**Remote-controlled tracked slope mower**

**Who needs it and why**
- We sell grounds-care machines from a dealer catalogue to verge contractors, estates and councils.
- Their steep banks are cut with brush cutters today. They want the operator to stand clear, on safe ground.

**What it must do**
- Cut 550 mm wide, with the blade at 2,800 rpm.
- Set the cutting height from the remote, at least from 30 to 90 mm.
- Work on slopes up to 45 degrees: up, down and across.
- Travel at 2.5 km/h or more.
- Work four hours a day, with no stop over ten minutes for energy.
- Obey the operator from 50 m away.

**Safety**
- One action at the machine stops travel and cutter.
- It stays put on the steepest slope with the power off.
- Thrown stones and blade stopping are to be tested by the methods of EN ISO 5395.

**Limits**
- Passes a 1,100 mm gate and stands on a trailer bed 1,200 mm long.
- No more than 200 kg, for common loading ramps.
- 24 V electrical system, to suit our dealers' chargers and spares.
- Outdoors in dew, rain, dust and cut grass, 0 to 40 °C.

**Service**
- Wear parts are changed with hand tools, and with spares from a dealer's shelf.

**Volume and cost**
- 800 a year.
- Works cost of €3,500 or less, with little money tied up in tooling.

**Open**
- Source of power, layout, materials, processes and suppliers.

## Design

The slope sets the loads. I budget 160 kg, but a tally of the pieces may reach 174 kg, so I size the slope loads for that. At 45 degrees gravity pulls with 174 × 9.81 × 0.707 = 1,207 N, or 603 N on each track. The other large load is the blade: 11 N m at 2,800 rpm (293 rad/s) is 3.2 kW.

**Where the energy comes from**

An all-battery mower is quiet and simple. But one hour of blade work takes 3.2 kWh, which is about 92 kg of lead-acid at 35 Wh/kg and breaks the 200 kg limit. Lithium packs changed every hour are light enough, but 13 kWh for four hours would, at some €300/kWh, cost more than the whole machine may. So a 4.5 kW petrol engine turns the blade directly, and refuelling takes minutes.

The tracks need fine, separate control on both sides. Hydraulics would do it, but pumps, valves and hoses cost too much here. I use electric gearmotors, fed by a belt-driven alternator of 28 V and 55 A. Two 12 V, 12 Ah lead-acid batteries in series cover the peaks. Both motors at rated load draw about 62 A, and lamps, fans and coils some 4 more, so the alternator then falls 11 A short, which the batteries give.

**Tracks that leave room for the deck**

A flat track with its sprocket at axle height, 108 mm up, looks simplest. The gearcase has a 66 mm radius, so its underside would hang 42 mm above the ground, and the motor above it would meet the raised deck. I lift the sprocket to 270 mm, which makes the track a triangle, and the motors lie crosswise above the deck's narrow tail.

The cord of the track runs at 105 mm radius. The 45 degree climb takes 603 × 0.105 = 63 N m a side, about 70 with drag. A 500 W motor with a 40:1 gearbox gives 60 N m rated at 75 rpm, so it would hold about 36 degrees continuously and 45 only for a short bank. A lower gear alone would leave nothing over the guessed drag or miss 2.5 km/h, so I take 600 W and 44:1: 60 × 600 / 500 × 44 / 40 = 79 N m at 68 rpm, with the peak kept at 120 by the controllers. Two of the smaller motors would draw 52 A at rated load, so the climb draws 52 × 70 × 68 / (60 × 75) = 55 A. Turning on the spot on the level takes about 0.7 × 1,707 N × 0.644 m / 4 = 192 N m, which is 26 N m at each sprocket, or 37 with spikes that grip at 1.0. The 5 N m rotor brake, through 44:1, holds 220 N m against 63.

At peak torque the track pulls with 120 / 0.105 = 1.14 kN. On an overhung shaft the outer gearcase bearing would carry 2.3 kN. A pedestal with a 6004 bearing outboard of the sprocket brings that to about 0.4 kN. The 8 × 7 key in the long sprocket hub sees 58 MPa: 9.6 kN over 3 × 55 mm.

Two 160 mm idlers and a 136 mm roller carry each track. The front axle slides in slots under M10 screws. With both idlers slid in, I estimate 108 mm of slack against 99 needed to lift the track off; that is to be tried.

**A deck that carries its engine**

With the engine in the frame, the blade would need its own spindle and a drive that follows the lift. I bolt the engine to the deck and lift both. Four 125 mm crank arms form a parallelogram, so the deck stays level while the blade moves from 16 to 107 mm.

I reckon 50 kg on the arms: 50 × 9.81 × 0.125 = 61 N m. The actuators work at about 60 mm, so each pushes some 510 N of its 1,200. A single actuator would lift it too, but over a hump the mower can ride on the deck's skids. I estimate 1,290 N of pull on each of two actuators then, against 1,500 peak; one alone would be overloaded. Landing shocks come on top, and are to be measured.

The deck is 4 mm plate with 3 mm skirts. Four ribs, 40 mm high, frame the engine's foot, to keep its bounce well above the running speed of 47 Hz; its frequency is still to be worked out. Rubber flaps close front and rear, and the skirts run on beside the front flap. Two soft M6 screws at 29 mm radius drive the blade and shear in a strike, at about 2 × 20 mm² × 280 MPa × 29 mm = 325 N m; with the clamped washer's friction I expect under 400.

**Plate, tube and castings at 800 a year**

Press tools would not pay back, and the brief wants little tooling. The frame is mostly 4 mm S235, laser-cut, folded and welded. Each side plate folds over into its own top rail and carries gearmotor and pivot bushes directly; a tube frame would need a bracket for each. Folds set the inside radii, and holes near a bend are drilled afterwards. Cross tubes are 40 × 40 × 3, with sleeves where bolts would crush them. The box is 2 mm DC01.

Idlers, rollers and sprockets are ductile iron, sand-cast with 2 degrees of draft, and machined only at treads and hubs. The sprocket's teeth stay as cast. Pins, solid axles, pulleys and blade hub are turned C45. Frame and covers are powder-coated; most small steel parts are zinc-plated.

Tracks, gearmotors, actuators, engine, alternator, batteries, controllers, radio, lamps and bearings are bought.

**Wiring across a moving deck**

A rear box holds batteries, controllers and board, with two 92 mm fans. The receiver sits outside the steel, where it can hear. Leads leave through pierced grommets with a cable tie behind each, and run to the lamps under lined clips on the rails. The engine's loom hangs slack for 91 mm of deck travel. Stop button and power switch each cut the supply of the contactor, the relays and the engine's fuel valve, so stopping needs no processor. A mower that rolls over would run on with its blade bare until the operator reacted, so a tilt switch in the box, set to open at 60 degrees, cuts the same supply.

**Building and servicing it**

The frame is welded and coated, then the box is filled. Wheels go into the beams as packs on their axles. Lamps and bumper follow while there is room for a driver. Actuators and levers come next and the bare deck is hung on them, then engine and alternator are lowered in, and pulleys, belt, shield and blade go on from below. Gearmotors, sprockets, pedestals, tracks and top plate come last. The levers' pivots on the frame come apart by R-clips; the batteries lift out once the lid is open and their strap is off.

**Check against the brief**

- Cut: met, 550 mm across the blade's corners.
- Blade speed: 2,800 rpm by the engine's setting, but not yet shown on the level: blade and alternator take 11 + 2 of 14 N m there, more while the batteries recharge, and the 11 is assumed, so it must be measured. To be tested on a climb, and missed in thick grass on a steep one. At full charge the alternator takes 9 of the crankshaft's 14 N m, so the blade, which needs 11, is short of torque. The control board reads the engine's speed from the ignition's pulses and slows the tracks below 2,700 rpm, at 45 degrees to perhaps 0.7 km/h: the 3 N m left for the alternator give 18 A, of which the tracks get 14 instead of 55. Will the buyer accept that there?
- Cutting height: met, 16 to 107 mm against 30 to 90.
- Slopes of 45 degrees: missed by balance and by grip, though the motors' 79 N m rated covers the climb's 70. Nose up I estimate tipping at 49 degrees with the deck raised, so the controllers ramp over 2 s. A 45 mm bump uses up that margin: the rear idlers must move back, with longer beams and tracks; how far is to be worked out. Cross-slope tipping and the engine's lubrication are to be tested. Mower engines with a float carburettor are seldom released for 45 degrees, so the maker must release ours, or we need another. The tilt switch stops drives and engine at 60 degrees, but doesn't keep the mower from tipping.
- Speed: met up to the motors' rated torque, 68 rpm × 0.66 m = 2.7 km/h, but missed where the tracks slow for the blade; on steep climbs to be tested.
- Four hours a day: to be tested. The 1.2 l tank needs several refuels of a few minutes each, and long steep climbs may run the batteries down; the day's charge balance is to be worked out.
- Control at 50 m: to be tested.
- One-action stop: met for the drives and the engine's fuel, but missed for the cutter, which runs down unbraked. The engine must get a flywheel brake that the stop circuit applies; what holds it off, and lets go without current, is to be worked out, and run-down time is to be tested.
- Holding with power off: met by the brakes, 220 N m against 63 a side, but missed by the tracks' grip: 45 degrees needs 1.0, and the 0.7 taken for turning slides at 35. They need steel spikes, whose number and length are to be worked out, and tested on wet grass and on loading ramps, where steel may slip.
- Thrown stones: to be tested.
- Gate: met, 966 of 1,100 mm, over the track tensioners. Trailer: met, about 1,015 of 1,200 mm with the deck down.
- Mass: met, 160 kg budgeted and 174 by the tally, against 200; to be weighed.
- 24 V: met.
- Weather: to be tested; the fans draw damp air through the box, past a bare control board, so the intake needs a filter and the board a varnish. The box's heat at 40 °C is to be worked out.
- Service: met for blade and batteries, which are held by bolts. Tracks and batteries are catalogue parts, but dealers must stock our own blade, sprockets, idlers, rollers and flaps. The track change is to be tried.
- Cost: not costed; quotes must show whether €3,500 is kept. Lead-acid batteries, a stock engine, no hydraulics and folded plate serve it.

**Not yet in the model that follows**

- Holding up its release: rear idlers, flywheel brake, spikes, intake filter, board varnish.

design.py (build123d, millimetres) builds the pieces and their assembly, and ends with product, the parts list, where each made piece names the folder of its shop programs. Its other words: bodies: what moves as one, the first standing still; joins: how the copies of a body hold; joints: a tree, each at 0 in the pose drawn; stops: copies that meet at the end of a range; loops: pins that close a linkage; couples: gears, screws, belts and cables; cables: drawn only; order: each copy with the way it comes from, and how far; show: about six seconds of the product at work; yearly: how many are made in a year; spec: the ratings, loads, sizes and flows of such a product; drives: what moves each axis. Part 1 of 4:

FILE: design.py
"""Remote-controlled tracked slope mower, 550 mm cut. x: the machine's left, y: rearward, z: up."""
from math import atan2, acos, cos, degrees, dist, hypot, pi, radians, sin, tan

from build123d import *


# ---------------------------------------------------------------- sizes
SHEET, SKIRT_T, PLATE, FLAT, LEVER_T = 2, 3, 4, 6, 8  # stock thicknesses
CLEAR = {4: 4.5, 5: 5.5, 6: 6.6, 8: 9, 10: 11}  # clearance holes, ISO 273
PITCHES = {3: 0.5, 4: 0.7, 5: 0.8, 6: 1, 8: 1.25, 10: 1.5, 12: 1.75, 16: 2}
SIDES = (1, -1)  # left, right

# Track: 150 x 60 x 33
TRACK_X, TRACK_W, LINKS = 391, 150, 33
CARCASS, TREAD_H, CORD, GUIDE_H, GUIDE_GAP, POCKET = 14, 14, 10, 24, 35, 16
POCKET_L, POCKET_W = 36, 18  # for the sprocket's teeth
TRACK_PHASE = 22
IDLER_R, ROLLER_R, SPROCKET_R, TEETH, TOOTH_R = 80, 68, 95, 11, 110
TRACK_T = CARCASS + TREAD_H
AXLE_Z, ROLLER_Z = TRACK_T + IDLER_R, TRACK_T + ROLLER_R
FRONT_Y, MIDDLE_Y, REAR_Y = -305, 18, 339
DRIVE_Y, DRIVE_Z = 222, 270

# Wheels: the tread bridges the track's pockets by 6 a side. Seats for bearings 6004 and a circlip DIN 472-42
RIM_W, RIM_T, HUB_R, HUB_HALF, WEB, RIB_HALF = 32, 8, 28, 31, 7, 9
AXLE_D, SEAT_D, BEARING_W, BEARING_OUT, CLIP_T = 20, 42, 12, 26, 1.75
SPACER_D, SPACER_BORE, AXLE_SLOT, PRESS = 26, 21, 17.5, 0.02
PACK_PLAY = 0.4  # between a wheel's pack and each cheek of the beam, until the axle's bolts draw the cheeks in
# Sprocket: bore for a 25 shaft with a key DIN 6885 8 x 7. The hub is long on the inside: 58 MPa on the key's flank at 120 N m
SHAFT_D, KEY_W, KEY_H, KEY_SEAT, KEYWAY_TO = 25, 8, 7, 4, 15.8
SPROCKET_W, SPROCKET_HUB, SPROCKET_HUB_IN, SET_SCREW_AT = 22, 16, 54, -32
DRAFT = 2

# Frame
RAIL_X, RAIL_Z, RAIL_W, RAIL_LIP_Z, RAIL_END = 300, 320, 36, 284, 150
NOSE_Y, NOSE_Z, CHIN_Y, SIDE_FOOT_W, SIDE_END = -423, 252, -228, 40, 374
RAIL_IN, RAIL_MID = RAIL_X - RAIL_W, RAIL_X - RAIL_W / 2
TUBE, TUBE_WALL = 40, 3
BEAM_IN, BEAM_X, BEAM_Z, BEAM_R = 312, 452, 147, 31
BEAM_ENDS, BEAM_TOP = (-367, 381), (-318, 335)
BEAM_SPAN = BEAM_X - BEAM_IN - 2 * PLATE
LUG_FROM, SCREW_OUT, TENSION_HALF, TENSION_EAR, TENSION_ROD = 105, 18, 16, 28, 120
GUSSET_Y, CLIP_YS, LEAD_X, DRAIN = -175, (-230, -20), 267, 6
FRONT_SLOT, REAR_SLOT = (-30, 45), (-14, 10)
# Against splaying: knees and a second gusset at the rear; in front a stay tube inside each side plate, under a length of rail that is closed to a box
KNEE_Y, KNEE_W, STAY, STAY_WALL, CLOSER_END = 302, 80, (20, 40), 3, -140
STAY_Y, STAY_Z = GUSSET_Y + PLATE / 2 - STAY[1] / 2, (BEAM_Z + 2 * PLATE, RAIL_Z - 2 * PLATE)
# Pedestal: cup for a bearing 6004
PEDESTAL_X, PEDESTAL_R, PEDESTAL_HALF, PEDESTAL_DEEP = 434, 42, 70, 23
SHIM = 1.5  # picked from 0.5 to 2.5, to bring the cup in line with the shaft
PEDESTAL_DROP = DRIVE_Z - BEAM_Z - SHIM - FLAT
PEDESTAL_BOLT_X, PEDESTAL_BOLTS = 424, (-82, 0, 82)
WELD_NUT_HOLE, WELD_NUT_COLLAR = 10.6, (10.4, 0.9)  # under the outer bolts: DIN 929 M8, whose collar centres in a hole of 10.5 H11
JOURNAL_D, CUP_SEAT, SLIP = 20, 42, 0.03  # the gearmotor's journal is ground k5, and drawn at its nominal size
# Gearmotor: pilot and four M8 holes
GEARBOX_X, PILOT_D, MOTOR_UP, LAY_UP, CASE_R = RAIL_X - PLATE, 56, 128, 70, 66
GEARBOX_BOLTS = [(a * 44, b * 28) for a in SIDES for b in SIDES]
STAGE_1, STAGE_2 = 6.4, 6.875

# Deck lift
PIVOT_YS, PIVOT_Z, PIN_D, BUSH_D, BUSH_OUT = (-305, 5), 300, 14, 20, 3
LEAN, ARM_DROP, TIE_R, BAR_R, ARM_R = 8, 35, 66, 119, 125
LIFT_UP, LIFT_DOWN = 31.5, 17  # cutting height 16 to 107
BAR_D, BAR_WALL, SHOULDER_D, PLAY = 25, 2, 12, 0.5
PIVOT_SHIM = 2.5  # washers, picked from 0 to 5, take up what the weldments differ in width
CRANK_X = RAIL_IN - BUSH_OUT - PIVOT_SHIM - PLAY - LEVER_T
LEVER_X = RAIL_X + BUSH_OUT + PIVOT_SHIM + PLAY
LINK_X = CRANK_X - 2 * PLAY - FLAT
ACTUATOR_Y, ACTUATOR_Z, TANG_W, CAN_UP = -72, 362, 11, 43

# Deck
CRANK_Y, DECK_Z, SKIRT_Z, DECK_FRONT, DECK_REAR = -38, 144, 32, -384, 376
# The sides swell round the blade and close in at the rear
SKIRT_X = 267
SKIRT_LINE = [(SKIRT_X, DECK_FRONT + 4), (SKIRT_X, -112), (285, -62), (285, 108), (151.5, 273), (151.5, DECK_REAR - 8)]
SKID_YS, SKID_W, SKID_PROUD = (-378, -170), 25, 6  # each skirt's lower edge is folded in to a skid, which meets the ground first
RIB_H, RIB_X, RIB_Y = 40, 108, 120
FLAP_ANGLE, FLAP_HANG, FLAP_W, FLAP_BOLT_AT, STRIP_W = 50, 75, 528, 19, 24
FLAP_BOLTS, GUARD_BOLTS, GUARD_W = [85 * k for k in range(-3, 4)], [-120, -40, 40, 120], 300
# Engine foot: three M8 on a 203 circle
ENGINE_BOLTS = [(101.5 * cos(radians(a)), 101.5 * sin(radians(a))) for a in (30, 150, 270)]
ALTERNATOR_Y, ALTERNATOR_EAR, ALTERNATOR_BOSS, SLACK_OFF, TAKE_UP = 230, 80, 74, 23, 18
PULL_Y, PULL_Z, PULL_THREAD, PULL_STUD = ALTERNATOR_Y + ALTERNATOR_BOSS + TAKE_UP + 1 + FLAT, 16, 20, 60
BELT_Z, PULLEY_HALF, ENGINE_PULLEY_R, ALTERNATOR_PULLEY_R, ALTERNATOR_SHAFT = -22, 12, 55, 32, 15
SHIELD_X, SHIELD_YS, SHIELD_Z, SHIELD_BOLTS = 64, (-72, 290), -51, [(a * 80, y) for a in SIDES for y in (-52, 270)]
BLADE_Z, BLADE_TIP, BLADE_HALF, BLADE_EDGE, BLADE_BOLT, BEVEL, LAND = -101, 273, 27, 34, 29, 30, 0.4
WING_ROOT_R = 6  # rounds the notch at the root of each wing
HUB_L, HUB_D, HUB_FLANGE = BELT_Z - PULLEY_HALF - BLADE_Z - PLATE, 42, 72

# Front
BUMPER_H, BUMPER_D, BUMPER_WALL, BUMPER_Z = 40, 20, 2, 298
BUMPER_HALF, BUMPER_R, BUMPER_TURN, BUMPER_END = 300, 110, 48, 115
BUMPER_BOLTS = (-253, -212, 212, 253)
SLEEVE_D, SLEEVE_HOLE, WELD_CHAMFER = 12, 12.2, 15  # sleeves keep the bolts from crushing the tubes
HOOD_Z, HOOD_OUT, HOOD_IN, HOOD_FOOT, HOOD_BACK, HOOD_LEAN, HOOD_BOLT = 406, 283, 166, 121, -374, 7, 101
LAMP_X, LAMP_BOLT, LAMP_FOOT = 210, 22, 11
LAMP_SOCKET = (42, 18, 30)  # on the outer side, clear of the lift's crank; the one opposite is blind
LAMP_BOLTS = [s * LAMP_X + k * LAMP_BOLT for s in SIDES for k in SIDES]
TUBE_Y = NOSE_Y + TUBE / 2

# Top plate and rear box
TOP_X, TOP_Z, TOP_T, TOP_FRONT, TOP_REAR, TOP_DROP, NOTCH_X, NOTCH_Y = 302, 482, 3, 88, 284, 20, 193, 151
POST_Y, POST_W, POST_FOOT_Y, POST_HEAD_Y = 102, 26, 85, 119
TONGUE_X, TONGUE_BOLT_X, TONGUE_BOLT_Z = 140, 55, 432
BOX_X, BOX_FRONT, BOX_REAR, BOX_FLOOR, BOX_TOP, BOX_RIDGE, BOX_EAVE = GEARBOX_X, 334, 508, 278, 460, 425, 385
LID_SCREW_Z, LID_RIM = 292, 16
LEDGE_W, GASKET_W, GASKET_T, GASKET_SQUEEZED = 11.5, 8, 6, 4  # a foam strip on the front wall's ledge seals the lid's hinged edge
HINGE_X, HINGE_R, HINGE_SCREW, HINGE_REACH, HINGE_DROP = 187, 5, 15, 21, 26
HINGE_Y, HINGE_Z = BOX_FRONT - HINGE_R, BOX_TOP + HINGE_R
FAN_Y, FAN_Z, FAN_HOLES, FAN_T = 424, 345, 82.5, 25  # 92 mm fans: the left one draws air in, the right one blows it out
BREAKER_Y, BREAKER_Z, BREAKER_SCREW = 358, 388, 28
# 22 mm panel holes: the stop button stands on the lid's top between the hinges, the power switch and the gauge on its slope
PANEL_HOLE, STOP_Y, KEY_SWITCH_X, GAUGE_X, GAUGE_SCREW = 22.5, 386, -205, -20, 22
ISOLATOR_AT, LOOM_AT = (266, 420), (-66, 404)
# Each grommet is pierced for its own leads (across, up, diameter), and grips them
MOTOR_GROMMET_AT, RAIL_GROMMET_AT, GROMMET_HOLE, SMALL_GROMMET_HOLE = (250, 358), (276, 337), 26, 20
LOOM_LEADS, RAIL_LEADS = [(4, -4, 7), (-4, -4, 7), (-4, 4, 7), (4, 4, 4)], [(0, -3, 7), (0, 4, 5)]
MOTOR_LEADS = [(a * 3.5, b * 3.5, 6) for a in SIDES for b in SIDES]
THROTTLE_Y, THROTTLE_Z, THROTTLE_AT, THROTTLE_RANGE, THROTTLE_SCREWS = 137, 508, 31, (-10, 60), [(3, -38), (-33, -38)]
# In the box
CONTROLLER_X, CONTROLLER_Z, CONTROLLER_EAR, EAR_T = 160, 370, (71, 30), 3
FUSE_X, FUSE_Z, FUSE_EAR, STUD_L = 120, 432, 35, 12
TILT_AT, TILT_EAR = (-250, 424), 25
SOLENOID_XS, SOLENOID_Z, SOLENOID_SCREW = (50, -15), 362, 25
RECEIVER_X, RECEIVER_Z, RECEIVER_SCREW, PLASTIC_THREAD = 22, 334, 18, 10
BATTERY, BATTERY_X, BATTERY_Y, STRAP_BOLT = (151, 98, 95), 78, 443, 170
BOARD, BOARD_AT, BOARD_HOLE_IN, BOARD_T, STANDOFF_H = (140, 110), (-188, 440), 5, 1.6, 8
BOARD_HOLES = [(a * (BOARD[0] / 2 - BOARD_HOLE_IN), b * (BOARD[1] / 2 - BOARD_HOLE_IN)) for a in SIDES for b in SIDES]
PLUG_TOP = 14
PLUGS = {"right lift": (-52, -46), "right lamp": (-38, -46), "right drive": (-21, -46), "left drive": (-2, -46), "left lamp": (14, -46), "left lift": (28, -46), "ignition": (40, -46),
         "contactor": (62, -36), "starter": (62, -22), "supply": (62, 0), "receiver": (62, 26), "right fan": (-52, 47), "tilt": (-24, 47), "lid": (8, 47), "left fan": (44, 47)}
CLINCH_HOLE, SMALL_CLINCH_HOLE, STANDOFF_HOLE = 8.7, 5.4, 4.2
TRANSMITTER_AT, STICK_X, STICK_Z = (-10, -421), 52, 88

CUT, KEEP = Mode.SUBTRACT, Mode.INTERSECT


# ---------------------------------------------------------------- shared features and outlines
def polar(r, angle, about=(0, 0)):
    return about[0] + r * cos(radians(angle)), about[1] + r * sin(radians(angle))


def rod(d, z0, z1, at=(0, 0), mode=Mode.ADD):
    """An upright cylinder in the part that is being built."""
    with Locations((*at, (z0 + z1) / 2)):
        Cylinder(d / 2, abs(z1 - z0), mode=mode)


def bar(d, a, b, mode=Mode.ADD):
    """A cylinder from point a to point b."""
    a, b = Vector(a), Vector(b)
    add(Solid.make_cylinder(d / 2, (b - a).length, Plane(a, z_dir=b - a)), mode=mode)


def block(x0, x1, y0, y1, z0, z1, mode=Mode.ADD):
    with Locations(((x0 + x1) / 2, (y0 + y1) / 2, (z0 + z1) / 2)):
        Box(abs(x1 - x0), abs(y1 - y0), abs(z1 - z0), mode=mode)


def outline(points):
    """A face in XY through corners (x, y) or rounded corners (x, y, radius)."""
    edges, ends = [], []
    for before, corner, after in zip([points[-1], *points[:-1]], points, [*points[1:], points[0]]):
        at = Vector(*corner[:2])
        if len(corner) == 2:
            ends.append((at, at))
            continue
        u, v = (Vector(*before[:2]) - at).normalized(), (Vector(*after[:2]) - at).normalized()
        half = radians(u.get_angle(v)) / 2
        ends.append((at + u * corner[2] / tan(half), at + v * corner[2] / tan(half)))
        edges.append(Edge.make_three_point_arc(ends[-1][0], at + (u + v).normalized() * corner[2] * (1 / sin(half) - 1), ends[-1][1]))
    edges += [Edge.make_line(a[1], b[0]) for a, b in zip(ends, [*ends[1:], ends[0]]) if (a[1] - b[0]).length > 1e-6]
    face = Face(Wire(edges))
    return face if face.normal_at().Z > 0 else -face


def folded(line, t, r):
    """The section of sheet t thick, folded along a centre line with inside radius r."""
    points, faces = [Vector(*p) for p in line], {1: [], -1: []}
    ways = [(b - a).normalized() for a, b in zip(points, points[1:])]
    for at, u, v in zip(points, [ways[0], *ways], [*ways, ways[-1]]):
        normal, turn = Vector(0, 0, 1).cross(u + v) / (1 + u.dot(v)), u.cross(v).Z
        for side, corners in faces.items():
            p = at + normal * side * t / 2
            corners.append((p.X, p.Y) if abs(turn) < 1e-9 else (p.X, p.Y, r if turn * side > 0 else r + t))
    return outline(faces[1] + faces[-1][::-1])


def wrapping(circles):
    """For a band round circles (x, y, r) in counter-clockwise order: the angles at which it meets and leaves each."""
    leave = [degrees(atan2(b[1] - a[1], b[0] - a[0]) - acos((a[2] - b[2]) / dist(a[:2], b[:2]))) for a, b in zip(circles, [*circles[1:], circles[0]])]
    return [(meet, meet + (go - meet) % 360) for meet, go in zip([leave[-1], *leave], leave)]


def wrap(circles, more=0):
    """The face inside such a band."""
    arcs = [[polar(c[2] + more, angle, c) for angle in (a, (a + b) / 2, b)] for c, (a, b) in zip(circles, wrapping(circles))]
    return Face(Wire([e for arc, nxt in zip(arcs, [*arcs[1:], arcs[0]]) for e in (Edge.make_three_point_arc(*arc), Edge.make_line(arc[2], nxt[0]))]))


def turn_about_z(half_section, mode=Mode.ADD):
    """Revolves corners (r, z) about z."""
    revolve(Plane.XZ * outline(half_section), Axis.Z, mode=mode)


def along_x(face, x0, x1, mode=Mode.ADD):
    """Extrudes a face drawn in (y, z)."""
    extrude(Plane.YZ.offset(x0) * face, x1 - x0, dir=(1, 0, 0), mode=mode)


def along_y(face, y0, y1, mode=Mode.ADD):
    """Extrudes a face drawn in (x, z)."""
    extrude(Plane.XZ.offset(-y0) * face, y1 - y0, dir=(0, 1, 0), mode=mode)


def along_z(face, z0, z1, mode=Mode.ADD):
    extrude(face.moved(Pos(0, 0, z0)), z1 - z0, dir=(0, 0, 1), mode=mode)


def oblong(x0, x1, y0, y1, r):
    return outline([(x0, y0, r), (x1, y0, r), (x1, y1, r), (x0, y1, r)])


def slot(a, b, width):
    return wrap([(*a, width / 2), (*b, width / 2)])


def hexagon(flats, z0, z1):
    along_z(outline([polar(flats / 2 / cos(radians(30)), 60 * k) for k in range(6)]), z0, z1)


def taper(lower, z0, upper, z1, mode=Mode.ADD):
    """A ruled loft between two level faces."""
    loft([lower.moved(Pos(0, 0, z0)), upper.moved(Pos(0, 0, z1))], ruled=True, mode=mode)


# ---------------------------------------------------------------- running gear
TRACK_WHEELS = [(FRONT_Y, AXLE_Z, IDLER_R), (REAR_Y, AXLE_Z, IDLER_R), (DRIVE_Y, DRIVE_Z, SPROCKET_R)]


def track_stretches():
    """Arcs and straights of the cord line: length, wheel, normal angle at the start, whether it curves."""
    for wheel, after, (a, b) in zip(TRACK_WHEELS, [*TRACK_WHEELS[1:], TRACK_WHEELS[0]], wrapping(TRACK_WHEELS)):
        yield radians(b - a) * (wheel[2] + CORD), wheel, a, True
        yield dist(polar(wheel[2], b, wheel), polar(after[2], b, after)), wheel, b, False


TRACK_LENGTH = sum(s[0] for s in track_stretches())
TRACK_PITCH = TRACK_LENGTH / LINKS


def on_track(run):
    """A place on the running face: x along the track, y across it, z outward."""
    run = (run + TRACK_PHASE) % TRACK_LENGTH
    for length, wheel, angle, curved in track_stretches():
        if run <= length:
            angle += degrees(run / (wheel[2] + CORD)) * curved
            at = polar(run * (not curved), angle + 90, polar(wheel[2], angle, wheel))
            return Plane((*at, 0), x_dir=(*polar(1, angle + 90), 0), z_dir=(*polar(1, angle), 0)).location
        run -= length


def tooth_angle():
    """Where the sprocket's first tooth stands in a window of the track."""
    stretches = list(track_stretches())
    return stretches[4][2] + degrees((TRACK_PHASE - sum(s[0] for s in stretches[:4])) % TRACK_PITCH / (SPROCKET_R + CORD))


def make_track():
    crown = [(-7, -15), (5, -15), (7, -27), (20, -29), (20, -42), (5, -45), (-2, -56), (-2, -72), (-13, -72), (-14, -54), (-7, -44)]
    root = [(-13, -10), (11, -10), (14, -21), (26, -23), (26, -48), (11, -52), (5, -60), (5, -74.5), (-20, -74.5), (-21, -51), (-14, -41)]
    with BuildPart() as lug:
        taper(outline(root), CARCASS - 5, outline(crown), TRACK_T + 1)
    with BuildPart() as guide:
        inner = GUIDE_GAP / 2
        taper(outline([(-10, inner + 1), (10, inner + 1), (10, inner + 8), (-10, inner + 8)]), -GUIDE_H,
              outline([(-15, inner), (15, inner), (15, inner + 17), (-15, inner + 17)]), 2)
        block(-7, 7, inner + 8, TRACK_W / 2 - 5, -1.2, 1.5)
    with BuildPart() as pad:
        taper(oblong(-23, 23, -13, 13, 3), CARCASS - 5, oblong(-21, 21, -11.5, 11.5, 3), POCKET + 2.5)
    places = [on_track(k * TRACK_PITCH) for k in range(LINKS)]
    between = [on_track((k + 0.5) * TRACK_PITCH) for k in range(LINKS)]
    flip = Rot(0, 0, 180)
    with BuildPart() as track:
        along_z(wrap(TRACK_WHEELS, CARCASS) - wrap(TRACK_WHEELS), -TRACK_W / 2, TRACK_W / 2)
        add([p * lug.part for p in places] + [p * flip * lug.part for p in between])
        along_z(wrap(TRACK_WHEELS, TRACK_T), -TRACK_W, TRACK_W, KEEP)
        add([p * way * guide.part for p in between for way in (Rot(), flip)])
        add([p * pad.part for p in places])
        with Locations(*places):
            Box(POCKET_L, POCKET_W, 2 * POCKET, mode=CUT)
    return track.part


def wheel_casting(radius, stock=0):
    """A ribbed disc wheel as cast, with machining stock on its tread and hub ends."""
    lean, rim, hub = tan(radians(DRAFT)), RIM_W / 2, HUB_HALF + stock
    half = [(HUB_R - hub * lean, hub), (HUB_R, WEB / 2, 4), (radius - RIM_T - 1, WEB / 2, 4), (radius - RIM_T, rim), (radius + stock, rim)]
    rib = [(9, WEB / 2 - 0.5), (3.3, WEB / 2 - 0.5, 3), (3, RIB_HALF, 2), (-3, RIB_HALF, 2), (-3.3, WEB / 2 - 0.5, 3), (-9, WEB / 2 - 0.5)]
    with BuildPart() as wheel:
        turn_about_z([(0, hub), *half, *[(radius + stock + rim * lean, 0)] * bool(stock), *[(p[0], -p[1], *p[2:]) for p in half[::-1]], (0, -hub)])
        with PolarLocations(0, 2, angular_range=180):
            add(Solid.extrude(Plane.YZ.offset(3 - radius) * outline(rib + [(-p[0], -p[1], *p[2:]) for p in rib]), (2 * radius - 6, 0, 0)))
    return wheel.part


WHEEL_CHAMFER, CLIP_GROOVE, WHEEL_BORE, SHOULDER_AT = 1, (44.5, 1.85), 36, BEARING_OUT - BEARING_W


def make_wheel(radius):
    """Each bearing is pressed in from its own side, against its own shoulder; a circlip locates the outer one."""
    with BuildPart() as wheel:
        add(wheel_casting(radius))
        chamfer([e for e in wheel.edges().filter_by(GeomType.CIRCLE) if abs(e.radius - radius) < 0.01], WHEEL_CHAMFER)
        seat, groove = (SEAT_D - PRESS) / 2, CLIP_GROOVE[0] / 2
        turn_about_z([(0, -HUB_HALF), (seat + 0.6, -HUB_HALF), (seat, 0.6 - HUB_HALF), (seat, -SHOULDER_AT), (WHEEL_BORE / 2, -SHOULDER_AT), (WHEEL_BORE / 2, SHOULDER_AT), (seat, SHOULDER_AT), (seat, BEARING_OUT), (groove, BEARING_OUT),
                      (groove, BEARING_OUT + CLIP_GROOVE[1]), (seat, BEARING_OUT + CLIP_GROOVE[1]), (seat, HUB_HALF - 0.6), (seat + 0.6, HUB_HALF), (0, HUB_HALF)], CUT)
    return wheel.part


def make_idler():
    return make_wheel(IDLER_R)


def make_roller():
    return make_wheel(ROLLER_R)


SPROCKET_HUB_R, BORE_CHAMFER = 25, 0.6


def sprocket_casting(stock=0):
    lean, rim, hub, neck, inner = tan(radians(DRAFT)), SPROCKET_W / 2, SPROCKET_HUB + stock, SPROCKET_HUB_IN + stock, SPROCKET_R - 13
    with BuildPart() as wheel:
        turn_about_z([(inner, 0), (inner + 1, rim, 2), (SPROCKET_R - 1, rim, 2), (SPROCKET_R, 0), (SPROCKET_R - 1, -rim, 2), (inner + 1, -rim, 2)])
        turn_about_z([(0, hub), (SPROCKET_HUB_R - hub * lean, hub), (SPROCKET_HUB_R, 0), (SPROCKET_HUB_R - neck * lean, -neck), (0, -neck)])
        with PolarLocations(0, 2, angular_range=180):
            add(Solid.extrude(Plane.YZ.offset(-inner - 5) * outline([(12, 0), (11, 6, 2), (-11, 6, 2), (-12, 0), (-11, -6, 2), (11, -6, 2)]), (2 * inner + 10, 0, 0)))
        flank = lambda less: outline([(SPROCKET_R - 5, less - 14), (TOOTH_R - less, less - 6, 4), (TOOTH_R - less, 6 - less, 4), (SPROCKET_R - 5, 14 - less)])
        tooth = Solid.make_loft([flank(less).outer_wire().moved(Pos(0, 0, z)) for less, z in ((0.5, -7), (0, 0), (0.5, 7))], ruled=True)
        with PolarLocations(0, TEETH):
            add(tooth)
        at_spoke_end = lambda p: abs(hypot(p.X, p.Y) - inner - 0.4) < 0.7 and abs(p.Z) < 6.01 and min(abs(p.X), abs(p.Y)) < 12.01
        fillet([e for e in wheel.edges() if all(at_spoke_end(e @ t) for t in (0, 0.5, 1))], 3)
    return wheel.part


def keyed_bore(d, z0, z1, width, to):
    """A chamfered bore with its keyway toward +x."""
    r, c = d / 2, BORE_CHAMFER
    turn_about_z([(0, z0), (r + c, z0), (r, z0 + c), (r, z1 - c), (r + c, z1), (0, z1)], CUT)
    block(0, to, -width / 2, width / 2, z0, z1, CUT)


def make_sprocket():
    with BuildPart() as sprocket:
        add(sprocket_casting())
        keyed_bore(SHAFT_D, -SPROCKET_HUB_IN, SPROCKET_HUB, KEY_W, KEYWAY_TO)
        bar(8, (KEYWAY_TO, 0, SET_SCREW_AT), (SPROCKET_HUB_R, 0, SET_SCREW_AT), CUT)  # a set screw bears on the key
    return sprocket.part


AXLE_L, AXLE_FIT, AXLE_THREAD, AXLE_DRILL, AXLE_TUBE_BORE = BEAM_SPAN - 2 * PACK_PLAY - 0.6, AXLE_D - 0.05, 22, 26, 17


def make_axle():
    r, half, c = AXLE_FIT / 2, AXLE_L / 2, 0.6
    with BuildPart() as axle:
        turn_about_z([(0, -half), (r - c, -half), (r, c - half), (r, half - c), (r - c, half), (0, half)])
        for end in SIDES:
            rod(10, end * half, end * (half - AXLE_THREAD), mode=CUT)
            rod(8.5, end * half, end * (half - AXLE_DRILL), mode=CUT)
    return axle.part


def make_axle_tube():
    """Holds the front idler's pack together; the M16 bolt passes through it."""
    r, bore, half, c = AXLE_FIT / 2, AXLE_TUBE_BORE / 2, AXLE_L / 2, 0.6
    with BuildPart() as tube:
        turn_about_z([(bore, -half), (r - c, -half), (r, c - half), (r, half - c), (r - c, half), (bore, half)])
    return tube.part


def make_axle_washer():
    """EN 14399-6; its chamfer leads the pack in between the cheeks."""
    with BuildPart() as washer:
        turn_about_z([(10.5, 0), (18.5, 0), (18.5, PLATE - 1), (17.5, PLATE), (10.5, PLATE)])
    return washer.part


def sleeve(d, bore, length):
    with BuildPart() as tube:
        rod(d, 0, length)
        rod(bore, 0, length, mode=CUT)
    return tube.part


BEARING_SPACER_L, PACK_IN, PACK_OUT = 2 * SHOULDER_AT, BEAM_IN + 2 * PLATE + PACK_PLAY, BEAM_X - 2 * PLATE - PACK_PLAY
LONG_SPACER_L, SHORT_SPACER_L = TRACK_X - BEARING_OUT - PACK_IN, PACK_OUT - TRACK_X - BEARING_OUT


def make_bearing_spacer():
    return sleeve(SPACER_D, SPACER_BORE, BEARING_SPACER_L)


def make_long_spacer():
    return sleeve(SPACER_D, SPACER_BORE, LONG_SPACER_L)


def make_short_spacer():
    return sleeve(SPACER_D, SPACER_BORE, SHORT_SPACER_L)


def make_tension_block():
    """An angle on the front axle; the tension screw is welded into its ear."""
    ear = TENSION_EAR - FLAT / 2
    with BuildPart() as angle:
        along_y(folded([(-18, FLAT / 2), (ear, FLAT / 2), (ear, SCREW_OUT + 13)], FLAT, FLAT), -TENSION_HALF, TENSION_HALF)
        rod(AXLE_SLOT, 0, FLAT, mode=CUT)
        bar(10, (TENSION_EAR - FLAT, 0, SCREW_OUT), (TENSION_EAR, 0, SCREW_OUT), CUT)
    return angle.part


def make_tension_lug():
    with BuildPart() as lug:
        along_z(outline([(0, -TENSION_HALF), (SCREW_OUT + 12, -TENSION_HALF, 10), (SCREW_OUT + 12, TENSION_HALF, 10), (0, TENSION_HALF)]), -FLAT / 2, FLAT / 2)
        rod(CLEAR[10], -FLAT, FLAT, (SCREW_OUT, 0), CUT)
    return lug.part


def pedestal_flank(radius, half):
    """The angle at which a flank from the foot meets the crown."""
    return degrees(acos(radius / hypot(half, PEDESTAL_DROP)) - atan2(PEDESTAL_DROP, half))


def make_pedestal_face():
    apex = PEDESTAL_R / sin(radians(pedestal_flank(PEDESTAL_R, PEDESTAL_HALF)))
    with BuildPart() as face:
        along_z(outline([(-PEDESTAL_HALF, -PEDESTAL_DROP), (-39, -PEDESTAL_DROP), (-32, 50 - PEDESTAL_DROP, 30), (32, 50 - PEDESTAL_DROP, 30), (39, -PEDESTAL_DROP),
                         (PEDESTAL_HALF, -PEDESTAL_DROP), (0, apex, PEDESTAL_R)]), 0, PLATE)
    return face.part


def make_pedestal_rim():
    angle, middle = pedestal_flank(PEDESTAL_R, PEDESTAL_HALF), PEDESTAL_R - 1 - SKIRT_T / 2
    leg = (PEDESTAL_DROP + (middle - SKIRT_T / 2) * sin(radians(angle))) / cos(radians(angle))
    x, y = polar(leg, angle - 90, polar(middle, angle))
    with BuildPart() as rim:
        along_z(folded([(-x, y), (0, middle / sin(radians(angle))), (x, y)], SKIRT_T, middle - SKIRT_T / 2), -PEDESTAL_DEEP, 0)
    return rim.part


def pedestal_sole(thick):
    """Its wide holes let the pedestal find its place on the shaft before it is bolted down."""
    with BuildPart() as sole:
        along_z(oblong(-15, 15, -96, 96, 3), 0, thick)
        for y in PEDESTAL_BOLTS:
            rod(CLEAR[10], 0, thick, (0, y), CUT)
    return sole.part


def make_pedestal_foot():
    return pedestal_sole(FLAT)


def make_pedestal_shim():
    return pedestal_sole(SHIM)


CUP_D, CUP_RELIEF = 54, 36


def make_bearing_cup():
    """The bearing is tight on the shaft and slides in the cup, so the pedestal comes off by hand."""
    seat, mouth = (CUP_SEAT + SLIP) / 2, -PEDESTAL_DEEP
    with BuildPart() as cup:
        turn_about_z([(CUP_RELIEF / 2, 0), (CUP_RELIEF / 2, mouth + BEARING_W), (seat, mouth + BEARING_W), (seat, mouth + 0.6), (seat + 0.6, mouth),
                      (CUP_D / 2 - 0.6, mouth), (CUP_D / 2, mouth + 0.6), (CUP_D / 2, 0)])
    return cup.part


# ---------------------------------------------------------------- frame
BUSH_HOLE, RAIL_NUT_YS = BUSH_D + 0.2, (POST_FOOT_Y, *CLIP_YS)


def make_left_side_plate():
    """Its outer face at x = 0; the top is folded into the rail, the foot lies on the beam."""
    wall, top, lip = -PLATE / 2, RAIL_Z - PLATE / 2, PLATE / 2 - RAIL_W
    below, toe, foot = RAIL_Z - 3.5 * PLATE, BEAM_Z + 3.5 * PLATE, BEAM_Z + PLATE / 2
    with BuildPart() as side:
        along_x(outline([(NOSE_Y, below), (NOSE_Y, NOSE_Z, 8), (CHIN_Y, NOSE_Z, 35), (CHIN_Y, toe + 4, 35), (BEAM_TOP[0], toe + 4), (BEAM_TOP[0], toe), (BEAM_TOP[1], toe),
                         (SIDE_END, 215, 30), (SIDE_END, RAIL_Z, 18), (RAIL_END + 6, RAIL_Z), (RAIL_END + 6, below)]), -PLATE, 0)
        along_y(folded([(wall, toe), (wall, foot), (SIDE_FOOT_W, foot)], PLATE, PLATE), *BEAM_TOP)
        along_y(folded([(wall, below), (wall, top), (lip, top), (lip, RAIL_LIP_Z)], PLATE, PLATE), NOSE_Y, RAIL_END)
        holes = [(DRIVE_Y, DRIVE_Z, PILOT_D + 0.3), *[(DRIVE_Y + y, DRIVE_Z + z, CLEAR[8]) for y, z in GEARBOX_BOLTS], (-128, 180, 10), (-36, 180, 10)]
        for y, z, d in holes:
            bar(d, (0, y, z), (-PLATE, y, z), CUT)
        for y in PIVOT_YS:
            bar(BUSH_HOLE, (0, y, PIVOT_Z), (-RAIL_W, y, PIVOT_Z), CUT)
        for y in RAIL_NUT_YS:
            rod(CLINCH_HOLE, RAIL_Z - PLATE, RAIL_Z, (-RAIL_W / 2, y), CUT)
    return side.part


def make_right_side_plate():
    with BuildPart() as side:
        add(mirror(make_left_side_plate(), Plane.YZ, mode=Mode.PRIVATE))
    return side.part


def make_left_beam():
    """A channel, open below, with its inner face at x = 0."""
    width, wheels = BEAM_X - BEAM_IN, TRACK_X - BEAM_IN
    with BuildPart() as beam:
        along_y(folded([(PLATE / 2, AXLE_Z), (PLATE / 2, BEAM_Z - PLATE / 2), (width - PLATE / 2, BEAM_Z - PLATE / 2), (width - PLATE / 2, AXLE_Z)], PLATE, PLATE), *BEAM_TOP)
        for x in (0, width - PLATE):
            along_x(slot((BEAM_ENDS[0] + BEAM_R, AXLE_Z), (BEAM_ENDS[1] - BEAM_R, AXLE_Z), 2 * BEAM_R), x, x + PLATE)
        along_x(slot(*[(FRONT_Y + y, AXLE_Z) for y in FRONT_SLOT], AXLE_SLOT), 0, width, CUT)
        along_x(slot(*[(REAR_Y + y, AXLE_Z) for y in REAR_SLOT], CLEAR[10]), 0, width, CUT)  # the rear axle is set by hand
        bar(CLEAR[10], (0, MIDDLE_Y, ROLLER_Z), (width, MIDDLE_Y, ROLLER_Z), CUT)
        for y0, y1 in ((BEAM_ENDS[0], FRONT_Y + 110), (MIDDLE_Y - 56, MIDDLE_Y + 56), (REAR_Y - 85, BEAM_ENDS[1])):
            along_z(slot((wheels, y0), (wheels, y1), RIM_W + 6), BEAM_Z - PLATE, BEAM_Z, CUT)  # wheel windows
        for y in PEDESTAL_BOLTS:
            rod(WELD_NUT_HOLE if y else CLEAR[8], BEAM_Z - PLATE, BEAM_Z, (PEDESTAL_BOLT_X - BEAM_IN, DRIVE_Y + y), CUT)
    return beam.part


def make_right_beam():
    with BuildPart() as beam:
        add(mirror(make_left_beam(), Plane.YZ, mode=Mode.PRIVATE))
    return beam.part


def square_tube(half):
    h, inner = TUBE / 2, TUBE / 2 - TUBE_WALL
    along_x(oblong(-h, h, -h, h, TUBE_WALL + 1) - oblong(-inner, inner, -inner, inner, 1), -half, half)
    rod(DRAIN, -h, 0, mode=CUT)  # vents the tube in welding, and drains it


def sleeve_hole(at, way, deep):
    """Chamfered for the sleeve's weld, which is dressed flush."""
    with Locations(Plane(at, z_dir=way)):
        CounterSinkHole(SLEEVE_HOLE / 2, WELD_CHAMFER / 2, deep, 90)


UPRIGHT_SLEEVES = [HOOD_BOLT, -HOOD_BOLT, *LAMP_BOLTS]


def make_front_cross_tube():
    h, z = TUBE / 2, BUMPER_Z - RAIL_Z + TUBE / 2
    with BuildPart() as tube:
        square_tube(RAIL_IN)
        for x in BUMPER_BOLTS:
            bar(CLEAR[8], (x, -h, z), (x, h, z), CUT)
            sleeve_hole((x, h, z), (0, 1, 0), h)
        for x in UPRIGHT_SLEEVES:
            rod(CLEAR[8], -h, h, (x, 0), CUT)
            sleeve_hole((x, 0, h), (0, 0, 1), h)
    return tube.part


def make_rear_cross_tube():
    with BuildPart() as tube:
        square_tube(RAIL_X - PLATE)
    return tube.part


def make_gusset():
    """Stands in the side plate's foot."""
    with BuildPart() as gusset:
        along_z(outline([(0, 6), (6, 0), (SIDE_FOOT_W - 2, 0), (SIDE_FOOT_W - 2, 8), (8, 48), (0, 48)]), -PLATE / 2, PLATE / 2)
    return gusset.part


def make_knee():
    """Hangs under the rear cross tube, against the side plate."""
    deep = RAIL_Z - TUBE - BEAM_Z - 2.5 * PLATE
    with BuildPart() as knee:
        along_z(outline([(0, -6), (0, -deep), (12, -deep), (KNEE_W, -10), (KNEE_W, 0), (6, 0)]), -PLATE / 2, PLATE / 2)
    return knee.part


def make_stay():
    x, y = (side / 2 for side in STAY)
    with BuildPart() as stay:
        along_z(oblong(-x, x, -y, y, STAY_WALL + 1) - oblong(STAY_WALL - x, x - STAY_WALL, STAY_WALL - y, y - STAY_WALL, 1), 0, STAY_Z[1] - STAY_Z[0])
    return stay.part


RAIL_INSIDE = RAIL_W - 2 * PLATE


def make_rail_closer():
    """Lies between the rail's lip and the side plate, and is notched round the stay."""
    with BuildPart() as closer:
        block(-RAIL_INSIDE, 0, NOSE_Y, CLOSER_END, -PLATE / 2, PLATE / 2)
        along_z(oblong(-STAY[0], STAY[0], STAY_Y - STAY[1] / 2, STAY_Y + STAY[1] / 2, 2), -PLATE, PLATE, CUT)
    return closer.part


def make_rail_cap():
    half, high = RAIL_INSIDE / 2, RAIL_Z - RAIL_LIP_Z - 2 * PLATE
    with BuildPart() as cap:
        along_z(outline([(-half, 0), (half, 0), (half, high, PLATE + 1), (-half, high, PLATE + 1)]), 0, PLATE)
    return cap.part


BUSH_L = RAIL_W + 2 * BUSH_OUT


def make_pivot_bush():
    r, bore = BUSH_D / 2, PIN_D / 2
    with BuildPart() as bush:
        turn_about_z([(bore, 0), (r, 0), (r, BUSH_L - 0.5), (r - 0.5, BUSH_L), (bore, BUSH_L)])
    return bush.part


def make_actuator_lug():
    with BuildPart() as lug:
        foot = RAIL_Z - ACTUATOR_Z
        along_z(outline([(-13, foot), (13, foot), (13, 13, 13), (-13, 13, 13)]), 0, PLATE)
        rod(8.3, 0, PLATE, mode=CUT)
    return lug.part


def make_bumper():
    bend = polar(BUMPER_R, BUMPER_TURN - 90, (BUMPER_HALF, BUMPER_R))
    end = polar(BUMPER_END, BUMPER_TURN, bend)
    corner = BUMPER_HALF + BUMPER_R * tan(radians(BUMPER_TURN / 2))
    with BuildPart() as bumper:
        with BuildLine() as path:
            FilletPolyline((-end[0], end[1]), (-corner, 0), (corner, 0), end, radius=BUMPER_R)
        with BuildSketch(Plane((-end[0], end[1], 0), x_dir=(0, 0, 1), z_dir=(*polar(1, -BUMPER_TURN), 0))):
            RectangleRounded(BUMPER_H, BUMPER_D, BUMPER_WALL + 1)
            RectangleRounded(BUMPER_H - 2 * BUMPER_WALL, BUMPER_D - 2 * BUMPER_WALL, 1, mode=CUT)
        sweep(path=path.line)
        for x in BUMPER_BOLTS:
            bar(CLEAR[8], (x, -BUMPER_D, 0), (x, BUMPER_D, 0), CUT)
            sleeve_hole((x, BUMPER_D / 2, 0), (0, 1, 0), BUMPER_D / 2)
    return bumper.part


BUMPER_SLEEVE_L, TUBE_SLEEVE_L = BUMPER_D - BUMPER_WALL, TUBE - TUBE_WALL


def make_bumper_sleeve():
    return sleeve(SLEEVE_D, CLEAR[8], BUMPER_SLEEVE_L)


def make_tube_sleeve():
    return sleeve(SLEEVE_D, CLEAR[8], TUBE_SLEEVE_L)


def make_tube_plug():
    h, d = BUMPER_H / 2, BUMPER_D / 2
    with BuildPart() as plug:
        along_z(oblong(-h, h, -d, d, 3), 0, 2)
        along_z(oblong(BUMPER_WALL - h, h - BUMPER_WALL, BUMPER_WALL - d, d - BUMPER_WALL, 1), -12, 0)
    return plug.part


HOOD_H = HOOD_Z - RAIL_Z
GRILLE_PLANE = Plane((0, NOSE_Y + SHEET, RAIL_Z), x_dir=(1, 0, 0), z_dir=(0, -cos(radians(HOOD_LEAN)), -sin(radians(HOOD_LEAN))))


def make_lamp_bar():
    """One strip forms both hoods and the foot between them."""
    half = [(HOOD_FOOT, SHEET / 2), (HOOD_IN, HOOD_H - SHEET / 2), (HOOD_OUT, HOOD_H - SHEET / 2)]
    front, back = GRILLE_PLANE.origin.Y - TUBE_Y, HOOD_BACK - TUBE_Y
    with BuildPart() as hoods:
        along_y(folded([(-x, z) for x, z in half[::-1]] + half, SHEET, SHEET), front - 20, back)
        along_x(outline([(front, 0), (back, 0), (back, HOOD_H), (front - HOOD_H * tan(radians(HOOD_LEAN)), HOOD_H)]), -HOOD_OUT, HOOD_OUT, KEEP)
        for s in SIDES:
            rod(CLEAR[8], 0, SHEET, (s * HOOD_BOLT, 0), CUT)
    return hoods.part


def make_lamp_grille():
    high = HOOD_H / cos(radians(HOOD_LEAN))
    with BuildPart() as grille:
        along_z(outline([(HOOD_FOOT - 1, 1), (HOOD_OUT - 26, 1), (HOOD_OUT, 56), (HOOD_OUT, high), (HOOD_IN - 1, high, 3)]), 0, SHEET)
        for k, outer in enumerate((238, 246, 253, 258)):
            along_z(slot((144 + 8 * k, 18 + 14.5 * k), (outer, 18 + 14.5 * k), 8), 0, SHEET, CUT)
    return grille.part


def make_post():
    """A Z of flat bar, its web on y = 0 and its foot on z = 0."""
    high = TOP_Z - TOP_T - RAIL_Z
    foot, head = POST_FOOT_Y - POST_Y, POST_HEAD_Y - POST_Y
    with BuildPart() as post:
        along_x(folded([(foot - 11, PLATE / 2), (0, PLATE / 2), (0, high - PLATE / 2), (head + 11, high - PLATE / 2)], PLATE, PLATE), -POST_W / 2, POST_W / 2)
        rod(CLEAR[6], 0, PLATE, (0, foot), CUT)
        rod(CLINCH_HOLE, high - PLATE, high, (0, head), CUT)
    return post.part


def make_top_plate():
    """Its top face at z = 0."""
    t, mid = TOP_T, -TOP_T / 2
    x, front = TOP_X - 2 * t, TOP_FRONT + 2 * t
    with BuildPart() as top:
        half = [(NOTCH_X, NOTCH_Y, 20), (NOTCH_X, front), (x, front), (x, TOP_REAR)]
        along_z(outline(half + [(-p[0], *p[1:]) for p in half[::-1]]), -t, 0)
        for s in SIDES:
            along_y(folded([(s * (x - 5), mid), (s * (TOP_X + mid), mid), (s * (TOP_X + mid), -TOP_DROP)], t, t), front + 1, TOP_REAR)
            along_x(folded([(front + 5, mid), (TOP_FRONT - mid, mid), (TOP_FRONT - mid, -TOP_DROP)], t, t), *sorted((s * NOTCH_X, s * (x - 1))))
            rod(CLEAR[6], -t, 0, (s * RAIL_MID, POST_HEAD_Y), CUT)
        # A tongue slopes down to the box and is bolted to it
        wall, bolt = BOX_FRONT + mid, TONGUE_BOLT_Z - TOP_Z
        along_x(folded([(TOP_REAR - 5, mid), (TOP_REAR + 3, mid), (wall, bolt + 17), (wall, bolt - 12)], t, t), -TONGUE_X, TONGUE_X)
        for s in SIDES:
            bar(CLEAR[6], (s * TONGUE_BOLT_X, wall - t, bolt), (s * TONGUE_BOLT_X, wall + t, bolt), CUT)
        for u, v in THROTTLE_SCREWS:
            bar(CLEAR[5], (-TOP_X, THROTTLE_Y - u, THROTTLE_Z + v - TOP_Z), (t - TOP_X, THROTTLE_Y - u, THROTTLE_Z + v - TOP_Z), CUT)
    return top.part

# ---------------------------------------------------------------- rear box (heights from its floor's underside, y from its front face)
BOX_L, BOX_H = BOX_REAR - BOX_FRONT, BOX_TOP - BOX_FLOOR
RIDGE, EAVE = (BOX_RIDGE - BOX_FRONT, BOX_H), (BOX_L, BOX_EAVE - BOX_FLOOR)
SLOPE = degrees(atan2(RIDGE[1] - EAVE[1], EAVE[0] - RIDGE[0]))
SLOPE_PLANE = Plane((0, (RIDGE[0] + EAVE[0]) / 2, (RIDGE[1] + EAVE[1]) / 2), x_dir=(1, 0, 0), z_dir=(0, *polar(1, 90 - SLOPE)))
# Controllers, fuse holders and tilt switch hang on clinch studs, and are changed from the open box, over the batteries
WALL_STUDS = [at for s in SIDES for k in SIDES for at in ((s * CONTROLLER_X + k * CONTROLLER_EAR[0], CONTROLLER_Z + CONTROLLER_EAR[1]), (s * FUSE_X + k * FUSE_EAR, FUSE_Z))] + [(TILT_AT[0] + k * TILT_EAR, TILT_AT[1]) for k in SIDES]
MOTOR_GROMMETS, RAIL_GROMMETS = ([(s * x, z) for s in SIDES] for x, z in (MOTOR_GROMMET_AT, RAIL_GROMMET_AT))
SOLENOID_SCREWS = [(x + k * SOLENOID_SCREW, SOLENOID_Z) for x in SOLENOID_XS for k in SIDES]
RECEIVER_SCREWS = [(RECEIVER_X + k * RECEIVER_SCREW, RECEIVER_Z) for k in SIDES]
HINGE_SCREW_XS = [s * HINGE_X + k * HINGE_SCREW for s in SIDES for k in SIDES]
STRAP_BOLTS = [(BATTERY_X + k * STRAP_BOLT, BATTERY_Y) for k in SIDES]
STANDOFFS = [(BOARD_AT[0] + x, BOARD_AT[1] + y) for x, y in BOARD_HOLES]
FAN_SCREWS = [(a * FAN_HOLES / 2, b * FAN_HOLES / 2) for a in SIDES for b in SIDES]


def lid_line(inset):
    """The lid's top, slope and back, so far inside its outer face."""
    return [(0, BOX_H - inset), (RIDGE[0] - inset * tan(radians(SLOPE / 2)), BOX_H - inset), (BOX_L - inset, EAVE[1] - inset * tan(radians(45 - SLOPE / 2))), (BOX_L - inset, 0)]


LEDGE_Z = BOX_H - SHEET - GASKET_SQUEEZED


def make_box_tray():
    half, lip, ledge = BOX_X - SHEET, BOX_L - 1.5 * SHEET, LEDGE_Z - SHEET / 2
    wall = [*[(x, z, CLEAR[4]) for x, z in SOLENOID_SCREWS + RECEIVER_SCREWS], *[(x, z, 4) for x, z in WALL_STUDS], *[(x, HINGE_Z - HINGE_DROP, SMALL_CLINCH_HOLE) for x in HINGE_SCREW_XS],
            *[(s * TONGUE_BOLT_X, TONGUE_BOLT_Z, CLINCH_HOLE) for s in SIDES], *[(x, z, GROMMET_HOLE) for x, z in (LOOM_AT, *MOTOR_GROMMETS)], *[(x, z, SMALL_GROMMET_HOLE) for x, z in RAIL_GROMMETS],
            (*ISOLATOR_AT, PANEL_HOLE), (RECEIVER_X, RECEIVER_Z, 12)]
    floor = [*[(x, y, CLINCH_HOLE) for x, y in STRAP_BOLTS], *[(x, y, STANDOFF_HOLE) for x, y in STANDOFFS], *[(s * 275, BOX_REAR - 20, 6) for s in SIDES]]
    with BuildPart() as tray:
        along_x(folded([(LEDGE_W, ledge), (SHEET / 2, ledge), (SHEET / 2, SHEET / 2), (lip, SHEET / 2), (lip, 28)], SHEET, SHEET), -half, half)
        for x, z, d in wall:
            bar(d, (x, 0, z - BOX_FLOOR), (x, SHEET, z - BOX_FLOOR), CUT)
        for x, y, d in floor:
            rod(d, 0, SHEET, (x, y - BOX_FRONT), CUT)
        bar(CLINCH_HOLE, (0, lip - SHEET, LID_SCREW_Z - BOX_FLOOR), (0, BOX_L, LID_SCREW_Z - BOX_FLOOR), CUT)
    return tray.part


def make_lid_gasket():
    with BuildPart() as gasket:
        block(SHEET - BOX_X, BOX_X - SHEET, -GASKET_W, 0, 0, GASKET_T)
    return gasket.part


def box_end():
    """An end wall with its fan grille: three rings of arcs."""
    fan, (front, ridge, eave, rear) = (FAN_Y - BOX_FRONT, FAN_Z - BOX_FLOOR), lid_line(SHEET)
    along_x(outline([(0, 0), front, (*ridge, 3), (*eave, 3), rear]), 0, SHEET)
    for r0, r1, web in ((35, 41, 6), (24, 30, 9), (8, 19, 18)):
        for start in (90, 210, 330):
            angles = (start + web, start + 60, start + 120 - web)
            inner, outer = [polar(r0, a, fan) for a in angles], [polar(r1, a, fan) for a in angles]
            along_x(Face(Wire([Edge.make_three_point_arc(*inner), Edge.make_line(inner[2], outer[2]), Edge.make_three_point_arc(*outer[::-1]), Edge.make_line(outer[0], inner[0])])), 0, SHEET, CUT)
    for y, z in FAN_SCREWS:
        bar(CLEAR[4], (0, fan[0] + y, fan[1] + z), (SHEET, fan[0] + y, fan[1] + z), CUT)


def make_right_box_end():
    with BuildPart() as end:
        box_end()
    return end.part


def make_left_box_end():
    y, z = BREAKER_Y - BOX_FRONT, BREAKER_Z - BOX_FLOOR
    with BuildPart() as end:
        box_end()
        along_x(oblong(y - 14, y + 14, z - 18, z + 18, 3), 0, SHEET, CUT)  # for the breaker's terminals
        for k in SIDES:
            bar(CLEAR[4], (0, y, z + k * BREAKER_SCREW), (SHEET, y, z + k * BREAKER_SCREW), CUT)
    return end.part


LID_X = BOX_X + 1


def make_lid():
    with BuildPart() as lid:
        along_x(folded(lid_line(SHEET / 2), SHEET, SHEET), -LID_X, LID_X)
        for x in HINGE_SCREW_XS:
            rod(SMALL_CLINCH_HOLE, BOX_H - SHEET, BOX_H, (x, HINGE_REACH - HINGE_R), CUT)
        rod(PANEL_HOLE, BOX_H - SHEET, BOX_H, (0, STOP_Y - BOX_FRONT), CUT)
        for x, y, d in ((KEY_SWITCH_X, 0, PANEL_HOLE), (GAUGE_X, 0, 12), *[(GAUGE_X + k * GAUGE_SCREW, 0, CLEAR[4]) for k in SIDES]):
            bar(d, SLOPE_PLANE.from_local_coords((x, y, 1)), SLOPE_PLANE.from_local_coords((x, y, -SHEET - 1)), CUT)
        bar(CLEAR[6] + 1, (0, BOX_L - SHEET, LID_SCREW_Z - BOX_FLOOR), (0, BOX_L, LID_SCREW_Z - BOX_FLOOR), CUT)
    return lid.part


def make_lid_rim():
    outer, inner = lid_line(0), lid_line(LID_RIM)
    with BuildPart() as rim:
        along_x(outline([outer[0], (*outer[1], 4), (*outer[2], 4), outer[3], inner[3], (*inner[2], 4), (*inner[1], 4), inner[0]]), 0, SHEET)
    return rim.part


STRAP_W, PAD_L, PAD_T, PAD_SQUEEZED, BATTERY_PLAY = 30, 80, 10, 7, 1.5  # foam pads take up what batteries differ in length and height


def make_battery_strap():
    """Its legs and four claws hold the batteries all round."""
    side, claw, top, foot = BATTERY[0] + PAD_SQUEEZED + SHEET / 2, (BATTERY[1] + BATTERY_PLAY + SHEET) / 2, BATTERY[2] + PAD_SQUEEZED + SHEET / 2, STRAP_BOLT + 11
    with BuildPart() as strap:
        along_y(folded([(-foot, SHEET / 2), (-side, SHEET / 2), (-side, top), (side, top), (side, SHEET / 2), (foot, SHEET / 2)], SHEET, SHEET), -STRAP_W / 2, STRAP_W / 2)
        for k in SIDES:
            along_x(folded([(-claw, top - 26), (-claw, top), (claw, top), (claw, top - 26)], SHEET, SHEET), (k * BATTERY[0] - STRAP_W) / 2, (k * BATTERY[0] + STRAP_W) / 2)
            rod(CLEAR[6], 0, SHEET, (k * STRAP_BOLT, 0), CUT)
    return strap.part


def make_battery_pad():
    with BuildPart() as pad:
        along_z(oblong(-PAD_L / 2, PAD_L / 2, -STRAP_W / 2, STRAP_W / 2, 3), 0, PAD_T)
    return pad.part


def make_control_board():
    with BuildPart() as board:
        along_z(oblong(-BOARD[0] / 2, BOARD[0] / 2, -BOARD[1] / 2, BOARD[1] / 2, 3), 0, BOARD_T)
        for at in BOARD_HOLES:
            rod(3.2, 0, BOARD_T, at, CUT)
    return board.part


# ---------------------------------------------------------------- deck lift (levers are drawn upright, about their pivot)
ARM_AT = polar(ARM_R, LEAN - ARM_DROP)
EYE_R, PIVOT_HOLE, BOLT_HOLE = 17, PIN_D + 0.2, 8.3


def make_outer_lever():
    with BuildPart() as lever:
        along_z(outline([(-EYE_R, -22, 5), (EYE_R, -22, 5), (EYE_R, BAR_R + EYE_R, EYE_R), (-EYE_R, BAR_R + EYE_R, EYE_R)]), 0, LEVER_T)
        for y, d in ((0, PIVOT_HOLE), (TIE_R, BOLT_HOLE), (BAR_R, BAR_D + 0.3)):
            rod(d, 0, LEVER_T, (0, y), CUT)
    return lever.part


def bell_crank(high):
    """An upright arm of that length, and the arm that carries the deck."""
    along_z(slot((0, 0), (0, high), 2 * EYE_R), 0, LEVER_T)
    along_z(wrap([(0, 0, EYE_R + 6), (*ARM_AT, EYE_R - 2)]), 0, LEVER_T)
    rod(PIVOT_HOLE, 0, LEVER_T, mode=CUT)
    rod(8, 0, LEVER_T, ARM_AT, CUT)


def make_front_crank():
    with BuildPart() as crank:
        bell_crank(BAR_R)
        rod(BOLT_HOLE, 0, LEVER_T, (0, TIE_R), CUT)
        rod(BAR_D + 0.3, 0, LEVER_T, (0, BAR_R), CUT)
    return crank.part


def make_rear_crank():
    with BuildPart() as crank:
        bell_crank(TIE_R)
        rod(8, 0, LEVER_T, (0, TIE_R), CUT)
    return crank.part


BAR_HALF = LEVER_X + LEVER_T + 2


def make_cross_bar():
    with BuildPart() as tube:
        rod(BAR_D, -BAR_HALF, BAR_HALF)
        rod(BAR_D - 2 * BAR_WALL, -BAR_HALF, BAR_HALF, mode=CUT)
    return tube.part


def make_bar_plug():
    with BuildPart() as plug:
        turn_about_z([(0, -10), (BAR_D / 2 - BAR_WALL - 0.6, -10), (BAR_D / 2 - BAR_WALL + 0.25, -8), (BAR_D / 2 - BAR_WALL + 0.25, 0), (BAR_D / 2, 0), (BAR_D / 2, 2, 1.5), (0, 2)])
    return plug.part


ROD_EYE, SMALL_WASHER_T = 28, 1.6
LEVER_SPACER_L = LEVER_X - RAIL_MID - ROD_EYE / 2 - PLAY


def make_lever_spacer():
    """Keeps the actuator's eye midway between lever and crank."""
    return sleeve(SLEEVE_D, CLEAR[8], LEVER_SPACER_L)


def make_tie_bar():
    span = PIVOT_YS[1] - PIVOT_YS[0]
    with BuildPart() as tie:
        along_z(slot((0, 0), (span, 0), 26), 0, FLAT)
        rod(BOLT_HOLE, 0, FLAT, mode=CUT)
        rod(SHOULDER_D + 0.2, 0, FLAT, (span, 0), CUT)
    return tie.part


PIN_FIT, PIN_HEAD, PIN_HEAD_T, WASHER_T, CLIP_WIRE, CLIP_HOLE = PIN_D - 0.1, 22, 4, 2.5, 2.5, 3
PIN_GRIPS = (BUSH_L + 2 * (LEVER_T + PIVOT_SHIM) + 4 * PLAY, BUSH_L + LEVER_T + PIVOT_SHIM + 3 * PLAY)  # front, rear
PIN_TAIL = WASHER_T + CLIP_HOLE / 2 + 5


def pivot_pin(grip):
    r, length = PIN_FIT / 2, grip + PIN_TAIL
    with BuildPart() as pin:
        turn_about_z([(0, -PIN_HEAD_T), (PIN_HEAD / 2 - 0.6, -PIN_HEAD_T), (PIN_HEAD / 2, 0.6 - PIN_HEAD_T), (PIN_HEAD / 2, 0), (r, 0), (r, length - 1), (r - 1, length), (0, length)])
        bar(CLIP_HOLE, (0, -PIN_D, length - 5), (0, PIN_D, length - 5), CUT)
    return pin.part


def make_front_pivot_pin():
    return pivot_pin(PIN_GRIPS[0])


def make_rear_pivot_pin():
    return pivot_pin(PIN_GRIPS[1])


HANGER_UP = PIVOT_Z - ARM_R * sin(radians(ARM_DROP)) - DECK_Z


def make_deck_hanger():
    with BuildPart() as hanger:
        along_z(outline([(-62, -HANGER_UP), (6, -HANGER_UP), (20, 16, 13), (-12, 16, 13)]), 0, FLAT)
        rod(SHOULDER_D + 0.2, 0, FLAT, mode=CUT)
    return hanger.part


# ---------------------------------------------------------------- deck (about the crankshaft, its top face at z = 0)
# The outer faces of the front and rear lips: x across, y down the lip, z outward
FRONT_LIP = Plane((0, DECK_FRONT, 0), x_dir=(-1, 0, 0), z_dir=(0, *polar(1, 90 + FLAP_ANGLE)))
REAR_LIP = Plane((0, DECK_REAR, 0), x_dir=(1, 0, 0), z_dir=(0, 1, 0))
GUARD_BOLT_AT = 22
